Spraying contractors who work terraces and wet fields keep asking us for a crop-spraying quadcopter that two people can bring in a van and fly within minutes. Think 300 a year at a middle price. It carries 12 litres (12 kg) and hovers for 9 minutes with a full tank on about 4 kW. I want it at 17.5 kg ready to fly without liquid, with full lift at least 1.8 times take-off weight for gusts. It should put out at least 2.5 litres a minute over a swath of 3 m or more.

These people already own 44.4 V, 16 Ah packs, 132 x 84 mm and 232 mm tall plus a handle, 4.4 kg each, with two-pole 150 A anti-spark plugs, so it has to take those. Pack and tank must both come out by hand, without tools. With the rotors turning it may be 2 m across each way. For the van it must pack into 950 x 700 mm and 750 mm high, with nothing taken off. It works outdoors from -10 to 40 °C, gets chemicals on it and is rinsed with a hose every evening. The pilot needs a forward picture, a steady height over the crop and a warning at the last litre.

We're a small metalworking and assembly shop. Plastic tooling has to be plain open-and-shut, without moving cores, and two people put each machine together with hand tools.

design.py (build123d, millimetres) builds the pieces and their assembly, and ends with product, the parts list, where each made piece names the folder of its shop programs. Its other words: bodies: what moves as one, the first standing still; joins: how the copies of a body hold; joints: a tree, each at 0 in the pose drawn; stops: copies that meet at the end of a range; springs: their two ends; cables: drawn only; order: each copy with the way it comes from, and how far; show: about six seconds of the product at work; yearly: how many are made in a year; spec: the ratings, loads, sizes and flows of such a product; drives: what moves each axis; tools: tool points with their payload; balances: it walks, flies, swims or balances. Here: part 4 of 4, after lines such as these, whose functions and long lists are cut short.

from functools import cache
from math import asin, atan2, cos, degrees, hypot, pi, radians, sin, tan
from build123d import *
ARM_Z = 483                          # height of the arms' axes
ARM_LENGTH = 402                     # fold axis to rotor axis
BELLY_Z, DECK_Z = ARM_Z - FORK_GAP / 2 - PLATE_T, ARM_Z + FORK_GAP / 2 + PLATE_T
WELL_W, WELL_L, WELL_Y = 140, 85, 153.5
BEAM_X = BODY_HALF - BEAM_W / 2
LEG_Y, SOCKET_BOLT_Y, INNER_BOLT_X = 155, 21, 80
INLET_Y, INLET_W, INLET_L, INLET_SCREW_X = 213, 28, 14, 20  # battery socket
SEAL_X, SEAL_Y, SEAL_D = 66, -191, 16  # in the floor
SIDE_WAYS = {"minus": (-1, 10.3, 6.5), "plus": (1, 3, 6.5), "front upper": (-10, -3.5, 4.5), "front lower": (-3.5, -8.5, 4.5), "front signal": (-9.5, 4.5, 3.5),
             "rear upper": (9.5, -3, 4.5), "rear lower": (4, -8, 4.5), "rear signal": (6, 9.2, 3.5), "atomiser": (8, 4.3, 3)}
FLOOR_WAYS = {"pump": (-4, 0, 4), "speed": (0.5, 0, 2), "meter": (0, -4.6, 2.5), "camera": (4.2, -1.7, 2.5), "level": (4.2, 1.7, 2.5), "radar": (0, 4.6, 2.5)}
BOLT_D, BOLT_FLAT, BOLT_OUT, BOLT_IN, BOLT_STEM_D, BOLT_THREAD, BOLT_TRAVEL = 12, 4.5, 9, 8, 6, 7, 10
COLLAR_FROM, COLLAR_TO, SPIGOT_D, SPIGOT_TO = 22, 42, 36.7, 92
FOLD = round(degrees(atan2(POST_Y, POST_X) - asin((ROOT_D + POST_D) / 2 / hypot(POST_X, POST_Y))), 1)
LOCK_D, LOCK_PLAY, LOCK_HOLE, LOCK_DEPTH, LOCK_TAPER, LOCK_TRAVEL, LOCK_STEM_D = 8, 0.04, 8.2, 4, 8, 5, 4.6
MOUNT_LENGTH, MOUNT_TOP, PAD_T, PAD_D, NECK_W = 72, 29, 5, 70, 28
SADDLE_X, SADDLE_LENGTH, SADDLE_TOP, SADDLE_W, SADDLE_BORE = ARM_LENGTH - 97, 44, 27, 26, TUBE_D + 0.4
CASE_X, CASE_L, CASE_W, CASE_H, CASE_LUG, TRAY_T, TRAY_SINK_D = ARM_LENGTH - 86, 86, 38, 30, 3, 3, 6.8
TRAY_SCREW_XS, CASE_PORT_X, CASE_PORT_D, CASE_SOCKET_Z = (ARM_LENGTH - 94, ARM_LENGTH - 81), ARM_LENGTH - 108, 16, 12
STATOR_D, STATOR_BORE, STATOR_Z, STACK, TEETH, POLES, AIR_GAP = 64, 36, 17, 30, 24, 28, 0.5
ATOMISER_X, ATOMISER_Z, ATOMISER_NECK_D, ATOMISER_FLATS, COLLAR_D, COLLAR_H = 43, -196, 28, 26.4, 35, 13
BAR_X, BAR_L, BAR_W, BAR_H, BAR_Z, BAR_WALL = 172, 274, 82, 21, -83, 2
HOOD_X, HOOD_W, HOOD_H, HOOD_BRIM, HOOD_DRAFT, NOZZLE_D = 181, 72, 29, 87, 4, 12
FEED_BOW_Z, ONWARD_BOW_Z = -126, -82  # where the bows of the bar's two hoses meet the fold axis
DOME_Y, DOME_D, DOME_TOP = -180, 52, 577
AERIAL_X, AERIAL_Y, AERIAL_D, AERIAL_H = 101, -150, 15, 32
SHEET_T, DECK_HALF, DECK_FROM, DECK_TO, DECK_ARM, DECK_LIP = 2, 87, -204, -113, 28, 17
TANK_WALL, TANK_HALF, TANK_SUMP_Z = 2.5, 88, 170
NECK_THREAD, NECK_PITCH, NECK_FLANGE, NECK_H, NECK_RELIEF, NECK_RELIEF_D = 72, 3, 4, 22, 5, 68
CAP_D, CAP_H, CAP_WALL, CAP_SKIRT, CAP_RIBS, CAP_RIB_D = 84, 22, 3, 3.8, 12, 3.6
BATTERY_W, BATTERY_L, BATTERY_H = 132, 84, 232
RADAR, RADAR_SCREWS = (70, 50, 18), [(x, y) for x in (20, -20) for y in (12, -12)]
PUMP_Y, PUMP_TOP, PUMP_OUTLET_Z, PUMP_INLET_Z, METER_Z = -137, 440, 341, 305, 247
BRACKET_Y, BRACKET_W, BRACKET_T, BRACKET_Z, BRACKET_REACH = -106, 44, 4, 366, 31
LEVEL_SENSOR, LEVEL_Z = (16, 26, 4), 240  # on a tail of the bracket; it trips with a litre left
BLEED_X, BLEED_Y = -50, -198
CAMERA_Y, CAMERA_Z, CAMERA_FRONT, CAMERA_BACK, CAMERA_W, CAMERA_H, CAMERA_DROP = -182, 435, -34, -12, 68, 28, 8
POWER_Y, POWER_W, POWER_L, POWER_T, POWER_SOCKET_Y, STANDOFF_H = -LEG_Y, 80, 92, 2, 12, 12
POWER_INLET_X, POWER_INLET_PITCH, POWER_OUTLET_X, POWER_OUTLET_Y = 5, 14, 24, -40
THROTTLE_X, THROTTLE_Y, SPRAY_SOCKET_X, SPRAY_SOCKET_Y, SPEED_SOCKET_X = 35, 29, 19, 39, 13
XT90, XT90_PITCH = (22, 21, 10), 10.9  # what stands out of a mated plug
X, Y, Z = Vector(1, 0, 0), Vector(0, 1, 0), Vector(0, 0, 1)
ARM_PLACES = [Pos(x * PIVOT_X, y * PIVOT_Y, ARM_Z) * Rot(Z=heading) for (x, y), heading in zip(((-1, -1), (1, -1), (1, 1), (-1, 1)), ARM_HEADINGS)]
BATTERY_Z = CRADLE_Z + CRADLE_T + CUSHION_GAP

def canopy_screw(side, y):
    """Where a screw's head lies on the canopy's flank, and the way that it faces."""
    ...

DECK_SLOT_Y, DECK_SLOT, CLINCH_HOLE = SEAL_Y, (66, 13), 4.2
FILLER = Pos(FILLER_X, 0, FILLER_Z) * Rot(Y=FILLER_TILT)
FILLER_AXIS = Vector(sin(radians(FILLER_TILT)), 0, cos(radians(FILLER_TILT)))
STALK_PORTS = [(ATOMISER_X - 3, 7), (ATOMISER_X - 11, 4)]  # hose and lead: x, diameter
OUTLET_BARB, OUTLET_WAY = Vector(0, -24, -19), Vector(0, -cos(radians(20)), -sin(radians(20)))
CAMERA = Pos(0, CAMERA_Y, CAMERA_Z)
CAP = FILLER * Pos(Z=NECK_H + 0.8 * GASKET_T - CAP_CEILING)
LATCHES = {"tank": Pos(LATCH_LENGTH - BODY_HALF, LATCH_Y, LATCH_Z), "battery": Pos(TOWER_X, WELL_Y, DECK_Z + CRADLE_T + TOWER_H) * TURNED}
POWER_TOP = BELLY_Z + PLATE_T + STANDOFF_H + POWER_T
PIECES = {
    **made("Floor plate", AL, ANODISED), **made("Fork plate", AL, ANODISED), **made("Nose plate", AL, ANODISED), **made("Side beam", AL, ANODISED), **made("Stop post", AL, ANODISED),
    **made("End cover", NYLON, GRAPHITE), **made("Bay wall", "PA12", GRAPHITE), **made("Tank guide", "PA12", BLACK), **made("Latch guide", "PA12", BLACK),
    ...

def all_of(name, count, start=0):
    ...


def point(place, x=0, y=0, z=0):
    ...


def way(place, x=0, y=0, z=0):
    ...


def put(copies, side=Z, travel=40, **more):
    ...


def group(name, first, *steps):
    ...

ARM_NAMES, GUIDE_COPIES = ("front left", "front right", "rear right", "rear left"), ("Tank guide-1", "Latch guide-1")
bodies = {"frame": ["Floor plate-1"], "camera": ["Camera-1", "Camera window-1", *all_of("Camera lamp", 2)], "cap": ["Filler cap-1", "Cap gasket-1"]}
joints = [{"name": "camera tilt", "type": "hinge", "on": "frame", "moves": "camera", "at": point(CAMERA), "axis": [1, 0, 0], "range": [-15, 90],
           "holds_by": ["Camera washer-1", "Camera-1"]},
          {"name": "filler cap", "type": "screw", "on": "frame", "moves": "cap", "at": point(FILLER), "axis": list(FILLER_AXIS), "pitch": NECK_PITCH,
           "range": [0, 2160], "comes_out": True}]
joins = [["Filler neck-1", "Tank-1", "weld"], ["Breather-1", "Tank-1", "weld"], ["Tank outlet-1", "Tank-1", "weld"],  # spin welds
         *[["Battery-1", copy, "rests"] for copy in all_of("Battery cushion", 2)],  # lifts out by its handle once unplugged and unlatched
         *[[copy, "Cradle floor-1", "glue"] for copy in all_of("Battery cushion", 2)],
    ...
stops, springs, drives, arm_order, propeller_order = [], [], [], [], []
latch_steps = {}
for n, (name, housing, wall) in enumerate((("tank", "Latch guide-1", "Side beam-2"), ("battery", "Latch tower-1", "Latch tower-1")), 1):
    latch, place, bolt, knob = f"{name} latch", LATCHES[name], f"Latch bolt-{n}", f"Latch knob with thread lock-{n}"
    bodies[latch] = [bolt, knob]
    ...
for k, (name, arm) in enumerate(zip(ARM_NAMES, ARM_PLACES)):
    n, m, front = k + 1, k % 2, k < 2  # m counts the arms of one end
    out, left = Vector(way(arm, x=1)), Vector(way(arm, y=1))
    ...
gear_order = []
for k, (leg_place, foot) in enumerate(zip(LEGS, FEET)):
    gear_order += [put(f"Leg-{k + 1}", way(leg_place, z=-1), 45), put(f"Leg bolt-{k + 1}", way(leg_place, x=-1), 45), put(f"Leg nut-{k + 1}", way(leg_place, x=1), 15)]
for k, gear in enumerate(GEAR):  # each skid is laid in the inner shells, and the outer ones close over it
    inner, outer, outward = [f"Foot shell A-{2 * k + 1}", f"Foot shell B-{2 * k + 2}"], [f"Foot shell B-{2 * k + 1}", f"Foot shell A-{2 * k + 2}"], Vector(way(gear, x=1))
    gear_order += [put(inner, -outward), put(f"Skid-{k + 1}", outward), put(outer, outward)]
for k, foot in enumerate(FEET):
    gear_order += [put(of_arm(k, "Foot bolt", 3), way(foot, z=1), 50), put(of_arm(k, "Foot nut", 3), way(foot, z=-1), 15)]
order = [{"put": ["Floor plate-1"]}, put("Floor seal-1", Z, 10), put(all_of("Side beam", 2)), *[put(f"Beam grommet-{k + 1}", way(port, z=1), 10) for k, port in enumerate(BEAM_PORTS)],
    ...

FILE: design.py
         put(all_of("Beam bolt", 4) + all_of("Leg beam bolt with thread lock", 8), Z, 75), put(all_of("Beam nut", 4), -Z, 15),
         put("Tank guide-1", -X), put("Latch guide-1", X), *latch_steps["tank"],
         *gear_order,
         put("Pump bracket-1", -Z), put(all_of("Bracket screw with thread lock", 2), -Z, 10), put("Level sensor-1", Y, 10),
         put("Pump-1", -Z), put(all_of("Pump screw with thread lock", 4), Y, 12), put("Flow meter-1", -Z, 15),
         put("Bleed valve-1", -Z, 10), put("Camera yoke-1", -Z), put(all_of("Yoke screw with thread lock", 2), -Z, 30), put(all_of("Camera washer", 2), -Z, 20),
         put(bodies["camera"], -Y), put("Camera bolt-1", X, 48), put("Camera nut-1", -X, 12),
         put(all_of("Cradle side", 2), Z, 230), put(all_of("Cradle screw with thread lock", 2), Z, 10),
         group("cradle floor", "Cradle floor-1", put("Height radar-1", -Z), put(all_of("Radar screw with nylon patch", 4), Z, 10), put(all_of("Battery cushion", 2), Z, 10)), put("@cradle floor", -Z),
         *[put(all_of(name, 2, 2 * i), X * side * outward, 15) for name, outward in (("Cradle bolt", 1), ("Cradle nut", -1)) for i, side in enumerate((1, -1))],
         put("Battery socket-1", Z, 20), put(all_of("Socket screw with thread lock", 2), Z, 15),
         group("tower", "Latch tower-1", *latch_steps["battery"]), put("@tower"), put(all_of("Tower washer", 2), Z, 10), put(all_of("Tower screw with thread lock", 2), Z, 15),
         group("deck", "Controller deck-1", *[put(all_of("Canopy nut", 2, 2 * i), -canopy_screw(side, 0)[1], 10) for i, side in enumerate((1, -1))]),
         put("@deck"), put(all_of("Deck screw with thread lock", 4), Z, 10), put(["Flight controller-1", "Receiver-1", "Power module-1"]), put("Canopy gasket-1"),
         group("canopy", "Canopy-1", put(all_of("Aerial", 2), Z, 15), put(all_of("Aerial nut", 2), -Z, 80), put("Satellite antenna-1", -Z, 80)), put("@canopy", Z, 60),
         *[put(all_of("Canopy screw with nylon patch", 2, 2 * i), canopy_screw(side, 0)[1], 10) for i, side in enumerate((1, -1))],
         group("tank", "Tank-1", put("Filler neck-1", FILLER_AXIS, 15), put("Breather-1", Z, 10), put("Tank outlet-1", -Z, 20),
               group("cap", "Filler cap-1", put("Cap gasket-1", -FILLER_AXIS, 25)), put("@cap", FILLER_AXIS, 25)),
         put("@tank", Z, 380, aside={copy: way(LATCHES["tank"], x=-BOLT_TRAVEL) for copy in bodies["tank latch"]}),
         put("Battery-1", Z, 250, aside={copy: way(LATCHES["battery"], x=-BOLT_TRAVEL) for copy in bodies["battery latch"]}), put("Battery plug-1", Z, 15), *propeller_order]


# ================================================================ cables and hoses
def run(d, finish, *corners):
    """A cable through corners (body, point), each rounded to more than three diameters. Past a corner without a body it hangs free, in one bow."""
    names, points = [body for body, _ in corners], [Vector(p) for _, p in corners]
    legs = [b - a for a, b in zip(points, points[1:])]
    cuts = [0, *[d * max(3.3 * tan(radians(a.get_angle(b)) / 2), 0.6) for a, b in zip(legs, legs[1:])], 0]
    through = []
    for i, leg in enumerate(legs):
        along, share = leg.normalized(), min(1, leg.length / (cuts[i] + cuts[i + 1] + 1e-6))
        ends = [(names[i], points[i] + along * cuts[i] * share), (names[i + 1], points[i + 1] - along * cuts[i + 1] * share)]
        through += [[body, [round(v, 2) for v in p], [round(v, 4) for v in along]] for body, p in ends[:1 if (ends[1][1] - ends[0][1]).length < 1 else 2] if body]
    return {"d": d, "finish": finish, "through": through}


def fixed(*points, side=1):
    return [("frame", (side * x, y, z)) for x, y, z in points]


def along_arm(k, *points, body=None):
    return [(body or f"{ARM_NAMES[k]} arm", point(ARM_PLACES[k], *p)) for p in points]


def under_fold(k, z):
    """A hose hangs free across the fold axis, so that the arm slackens it as it folds, toward the nose or away from it."""
    return [(None, point(ARM_PLACES[k], z=z))]


# Rails: 44.4 V, 93 A in hover and 297 A at peak, from the battery through its anti-spark plug (the isolator) and two pairs of 8 AWG, one in each beam, to the power board;
#        they are soldered to the board on the bench, and their lugs are screwed to the socket. 12 V 3 A and 5 V 3 A from the power module, which the board feeds through a 3 A fuse.
# Rotor motors: each from its speed controller (80 A) by three phases of 12 AWG (36 A in hover, 76 A at full speed); the controller from an XT90 plug by a pair of 12 AWG
#        (22 A in hover, 73 A at peak, by the controller's setting) behind a 100 A fuse, and from the board's throttle socket by a screened lead. These three end in bullets and a round plug, 8 across at most,
#        which pass the beam's lanes, the root's throat and the saddle's port, and are plugged in before the controller is screwed down.
# Lights: 12 V from each speed controller. Pump: 44.4 V through a 5 A fuse, and a speed signal. Atomisers: 44.4 V through a 5 A fuse, and a speed signal, by a lead
#        of three cores each. Pump and atomisers stand still without their signals, which the board pulls low.
# Flight controller: 5 V; it reads flow meter, level sensor, height radar, satellite antenna, receiver and the board's voltage divider. Camera and receiver: 12 V.
# The radio disarms rotors, pump and atomisers; an aircraft has no stop button.
DECK_TOP, CASE_SOCKET, BATTERY_TOP = DECK_Z + SHEET_T, SADDLE_TOP + TRAY_T + CASE_SOCKET_Z, BATTERY_Z + BATTERY_H
LANE, DIP = 6.5, 10  # cables pass the beam's bolts this far to each side, and dip under the tank's latch
HOSE, LEAD, LIVE = "white plastic", "black rubber", "red rubber"

PLUG_X, PLUG_Z = POWER_W / 2 + XT90[0], POWER_TOP + XT90[2] / 2


def side_way(name):
    """Where a cable passes a side seal, and its diameter."""
    y, z, d = SIDE_WAYS[name]
    return y - LEG_Y, ARM_Z + z, d


def along_beam(x, y, z, end_y, end_z):
    """From a side seal into one of the beam's lanes, and back to its rear port."""
    return [(x, y, z), (x, -110, z), (x, -60, min(z, end_z) - DIP), (x, 0, min(z, end_z) - DIP), (x, 100, end_z), (x, end_y, end_z)]


def through_floor(name, top, bottom):
    x, y, _ = FLOOR_WAYS[name]
    return [(SEAL_X + x, SEAL_Y + y, z) for z in (top, bottom)]


def from_deck(name, x, z, bottom):
    """From above the deck, down its slot, over the board and out through the floor."""
    y = SEAL_Y + FLOOR_WAYS[name][1]
    return [(x, y, z), (x, y, 502), *through_floor(name, 502, bottom)]


cables = [run(12, HOSE, ("frame", Vector(0, 0, TANK_SUMP_Z) + OUTLET_BARB), *fixed((0, -82, 130), (0, PUMP_Y, 166), (0, PUMP_Y, METER_Z))),
          {"d": 2.5, "finish": "#55565a plastic",  # the cap's tether
           "through": [["cap", point(CAP, 1.5, 0, CAP_H + 2), [1, 0, -0.3]], ["frame", [160, 0, 636], [1, 0, 0]], ["frame", [187, 0, 606], [0, 0, -1]],
                       ["frame", [158, 0, 575], [-1, 0, 0]], ["frame", point(FILLER, 37, 0, 2), way(FILLER, x=-1)]]},
          run(4, HOSE, *fixed((-8, PUMP_Y - 22, PUMP_OUTLET_Z - 3), (-8, PUMP_Y - 40, PUMP_OUTLET_Z - 8), (BLEED_X + 5.5, BLEED_Y, 350), (BLEED_X + 5.5, BLEED_Y, BELLY_Z - 39)))]
for side, finish, pole in ((1, LIVE, "plus"), (-1, LEAD, "minus")):
    cables.append(run(8.5, LEAD, *fixed((46, 172, BATTERY_TOP), (46, 172, 582), (7, INLET_Y, 582), (7, INLET_Y, DECK_Z + 28), side=side)))  # the pack's own leads, 6 AWG
    y, z, d = side_way(pole)
    pad = (POWER_INLET_X, POWER_Y + side * POWER_INLET_PITCH / 2)
    cables += [run(d, finish, *fixed((*pad, POWER_TOP), (*pad, 495), (36, pad[1], 495), (68, y, z), *along_beam(BEAM_X + LANE, y, z, 148, z), (78, 162, z), (78, INLET_Y, z),
                                     (INLET_W / 2 - 0.3, INLET_Y, z), side=beam)) for beam in (1, -1)]
for k, side in enumerate((-1, 1, 1, -1)):
    front, inner = k < 2, (-1) ** k  # inner: the side of the arm that faces the nose in front, the tail behind
    end, row = ("front", -1) if front else ("rear", 1)

    def fork(y, z):
        """Under the tail, between the ears and through the root's throat."""
        return [*along_arm(k, (-46, inner * y - 8, z - 4), body="frame"), *along_arm(k, (COLLAR_FROM + 9, inner * y, z))]

    def to_controller(x, y, z):
        return along_arm(k, (CASE_PORT_X + x, inner * y, z), (CASE_PORT_X + x, inner * y, CASE_SOCKET))

    def inner_lane(y, z, end_z):
        return [(BEAM_X - 4, y, z), *along_beam(BEAM_X - LANE, y, z, 147, end_z)[1:], (122, 167, end_z)]

    for level, pin, lane_z, port_x in (("upper", row, 2.4, -3.2), ("lower", -row, -2.4, 1.6)):
        y, z, d = side_way(f"{end} {level}")
        plug_y = POWER_Y + row * POWER_SOCKET_Y + pin * XT90_PITCH / 2
        beam = [(130, y, z)] if front else [*along_beam(BEAM_X + LANE, y, z, 146, z), (127, 162, z)]
        cables.append(run(d, LEAD, *fixed((PLUG_X, plug_y, PLUG_Z), (PLUG_X + 6, plug_y, PLUG_Z), (PLUG_X + 17, y, z), *beam, side=side),
                          *fork(-2.5, lane_z), *to_controller(port_x, -2.5, lane_z)))
    y, z, d = side_way(f"{end} signal")
    throttle = (THROTTLE_X, POWER_Y + row * THROTTLE_Y)
    beam = [(122, y, z)] if front else inner_lane(y, z, ARM_Z - 2.5)
    cables += [run(d, LEAD, *fixed((*throttle, POWER_TOP + 3), (*throttle, z), (74, y, z), *beam, side=side), *fork(2.5, 3), *to_controller(-3, 2.5, 3)),
               *[run(1.3, finish, *along_arm(k, (CASE_PORT_X + 5.6, y, CASE_SOCKET), (CASE_PORT_X + 5.6, y, 12), (ARM_LENGTH + 10, y, 12), (ARM_LENGTH + 20, y, 0), (ARM_LENGTH + 33, y, 0)))
                 for y, finish in ((0.8, LIVE), (-0.8, LEAD))],
               *[run(4.5, LEAD, *along_arm(k, *[(x, y, MOUNT_TOP + z) for x, z in ((CASE_X + CASE_L / 2, 5.5), (ARM_LENGTH - 30, 5.5), (ARM_LENGTH - 24, STATOR_Z - 5))]))
                 for y in (-4.7, 0, 4.7)]]
    if front:  # feed from the pump to the bar
        rail, fitting = -side * (BAR_W / 2 - 6.7), (HOOD_X - 22, 6.5, BAR_Z + 6.5)
        cables.append(run(8, HOSE, *fixed((36, PUMP_Y, PUMP_OUTLET_Z), (64, PUMP_Y, PUMP_OUTLET_Z), (60, -176, 410), (140, -180, 436), side=side), *under_fold(k, FEED_BOW_Z),
                          *along_arm(k, (68, rail, -104), (96, rail, BAR_Z + 5), (116, rail, BAR_Z + 5), (146, -side * 6.5, fitting[2]), (fitting[0], -side * 6.5, fitting[2]))))
    else:  # on from the bar in front to the atomiser, and its lead from the board
        rail, foot = -side * (BAR_W / 2 - 6.7), ATOMISER_Z + COLLAR_H + 1.5
        hose = run(6, HOSE, *along_arm(3 - k, (HOOD_X - 22, side * 6.5, BAR_Z + 6.5), (142, side * 6.5, BAR_Z + 8), (112, rail, BAR_Z + 12.7), (76, rail, BAR_Z + 12.7), (52, rail, -98)),
                   *under_fold(3 - k, ONWARD_BOW_Z), *fixed((148, -172, 444), (134, -150, 440), (124, -100, 447), (123, 100, 463), (123, 170, 464), side=side), *fork(2.4, -4.8),
                   *along_arm(k, (CASE_PORT_X + 15, 2.4 * inner, -4.8), (ARM_LENGTH, -1.6 * inner, 1), (ARM_LENGTH, -1.6 * inner, -58), (ARM_LENGTH + 31, -0.5 * inner, -135),
                              (ARM_LENGTH + STALK_PORTS[0][0], 0, -160), (ARM_LENGTH + STALK_PORTS[0][0], 0, foot)))
        (y, z, d), socket = side_way("atomiser"), (SPRAY_SOCKET_X, POWER_Y + SPRAY_SOCKET_Y)
        cables += [hose, run(d, LEAD, *fixed((*socket, POWER_TOP + 6), (*socket, 488), (52, -120, z), (72, y, z), *inner_lane(y, z, ARM_Z - 6.5), side=side), *fork(3.5, -0.3),
                             *along_arm(k, (CASE_PORT_X, 3.5 * inner, -0.3), (ARM_LENGTH - 40, 5 * inner, 0), (ARM_LENGTH, 3.2 * inner, 0), (ARM_LENGTH, 3.2 * inner, -58),
                                        (ARM_LENGTH + 30, 4.8 * inner, -135), (ARM_LENGTH + STALK_PORTS[1][0], 0, -162), (ARM_LENGTH + STALK_PORTS[1][0], 0, foot)))]
slot, outlet, socket_z = DECK_SLOT_Y, POWER_Y + POWER_OUTLET_Y, DECK_TOP + 7
cables += [run(4, LEAD, *fixed((POWER_OUTLET_X, outlet, POWER_TOP + 6), (POWER_OUTLET_X, outlet, 495), *through_floor("pump", 495, 439), (38, -150, 439), (38, PUMP_Y, 425), (22.5, PUMP_Y, 425))),
           run(2, LEAD, *fixed((SPEED_SOCKET_X, outlet, POWER_TOP + 3), (SPEED_SOCKET_X, outlet, 499), *through_floor("speed", 499, 430), (42, -152, 425), (36, PUMP_Y, 416), (22.5, PUMP_Y, 416))),
           run(2.5, LEAD, *fixed((27.5, -171, socket_z), *from_deck("meter", 27.5, socket_z, 434), (44, -160, 430), (30, PUMP_Y - 14, 400), (30, PUMP_Y - 14, 280), (12, PUMP_Y - 9, 280))),
           run(2.5, LEAD, *fixed((16.5, -171, socket_z), *from_deck("level", 16.5, socket_z, 438), (56, -160, 440), (40, BRACKET_Y + 2, 436), (24, BRACKET_Y + 2, 370), (0, BRACKET_Y + 2, 340),
                                 (0, BRACKET_Y + 2, LEVEL_Z + LEVEL_SENSOR[1]))),
           run(2.5, LEAD, *fixed((5.5, -171, socket_z), *from_deck("radar", 5.5, socket_z, 442), (66, -166, 447), (64, -118, 449), (97, -102, 451), (97, 100, 451), (74, 108, 440),
                                 (74, 108, 303), (20, 108, 303), (20, WELL_Y - RADAR[1] / 2, 303))),
           run(2.5, LEAD, *fixed((60, -175, DECK_TOP + 6), (60, slot - 1.7, DECK_TOP + 13), *from_deck("camera", 22, DECK_TOP + 13, 426), (46, -176, 421), (26, -178, 424)),
               ("camera", point(CAMERA, 24, CAMERA_BACK, -CAMERA_DROP))),
           run(3, LIVE, *fixed((-POWER_OUTLET_X, outlet, POWER_TOP + 6), (-POWER_OUTLET_X, outlet, 492), (-24, slot, 505), (-24, slot, DECK_TOP + 11), (-60, slot - 2, DECK_TOP + 11),
                               (-60, -176, DECK_TOP + 8))),  # power module
           run(3, "#8b8d92 plastic", *fixed((0, outlet, POWER_TOP + 4), (0, outlet, 490), (-5.5, slot, 503), (-5.5, slot, socket_z), (-5.5, -171, socket_z))),  # throttles, speeds and voltage
           run(2, LEAD, *fixed((-44, -150, DECK_TOP + 8), (-36, -150, DECK_TOP + 8))), run(2, LEAD, *fixed((46, -150, DECK_TOP + 8), (36, -150, DECK_TOP + 8))),
           run(2, LEAD, *fixed((-60, -140, DECK_TOP + 15), (-60, -140, 545), (60, -140, 545), (60, -140, DECK_TOP + 14))),  # 12 V to the receiver
           run(2.5, LEAD, *fixed((0, DOME_Y + 12, DOME_TOP - 15), (0, DOME_Y + 12, 548), (0, -160, 541), (0, -160, DECK_TOP + 18))),  # satellite antenna
           *[run(1.5, LEAD, *fixed((side * AERIAL_X, AERIAL_Y, 579), (side * AERIAL_X, AERIAL_Y, 553), (60 + 6 * side, -160, 548), (60 + 6 * side, -160, DECK_TOP + 14))) for side in (1, -1)]]


def for_arms(joint, value):
    return {f"{name} {joint}": value for name in ARM_NAMES}


def spin(turns):
    """Diagonal rotors turn the same way."""
    return {**{f"{name} rotor": 360 * turns * (-1) ** k for k, name in enumerate(ARM_NAMES)}, **{f"{name} atomiser": 1080 * turns for name in ARM_NAMES[2:]}}


show = [{"light": True, "seconds": 0.2}, {"move": {**spin(4), "camera tilt": 50}, "seconds": 2.4, "steady": True},
        {"move": {**for_arms("blade 1", 90), **for_arms("blade 2", -90), **for_arms("lock", LOCK_TRAVEL), "camera tilt": 0}, "seconds": 0.8},
        {"move": for_arms("fold", FOLD), "seconds": 1.2}, {"move": for_arms("fold", 0), "seconds": 1.2},
        {"move": {**for_arms("blade 1", 0), **for_arms("blade 2", 0), **for_arms("lock", 0)}, "seconds": 0.6}]

product = {
    "name": "Crop-spraying quadcopter drone", "yearly": 300, "pieces": PIECES, "bodies": bodies, "joins": joins, "joints": joints, "stops": stops,
    "springs": springs, "drives": drives, "cables": cables, "order": order, "show": show, "balances": True,
    "tools": [{"on": "Tank-1", "at": [0, 0, 400], "payload_kg": 12}],
    "spec": {"grams": 17500, "volts": 44.4, "watts": 4000, "run_hours": 0.15, "use": "outdoor", "celsius": [-10, 40],
             "loads": [{"on": "Hub-1", "newtons": 165, "way": [0, 0, 1]}],  # a rotor's full thrust
             "flows": [{"of": "water", "bar": 0.05, "in": point(FILLER, z=NECK_H - 5), "out": point(Pos(Z=TANK_SUMP_Z), *(OUTLET_BARB - OUTLET_WAY * 2)), "bore": 7}]},
}
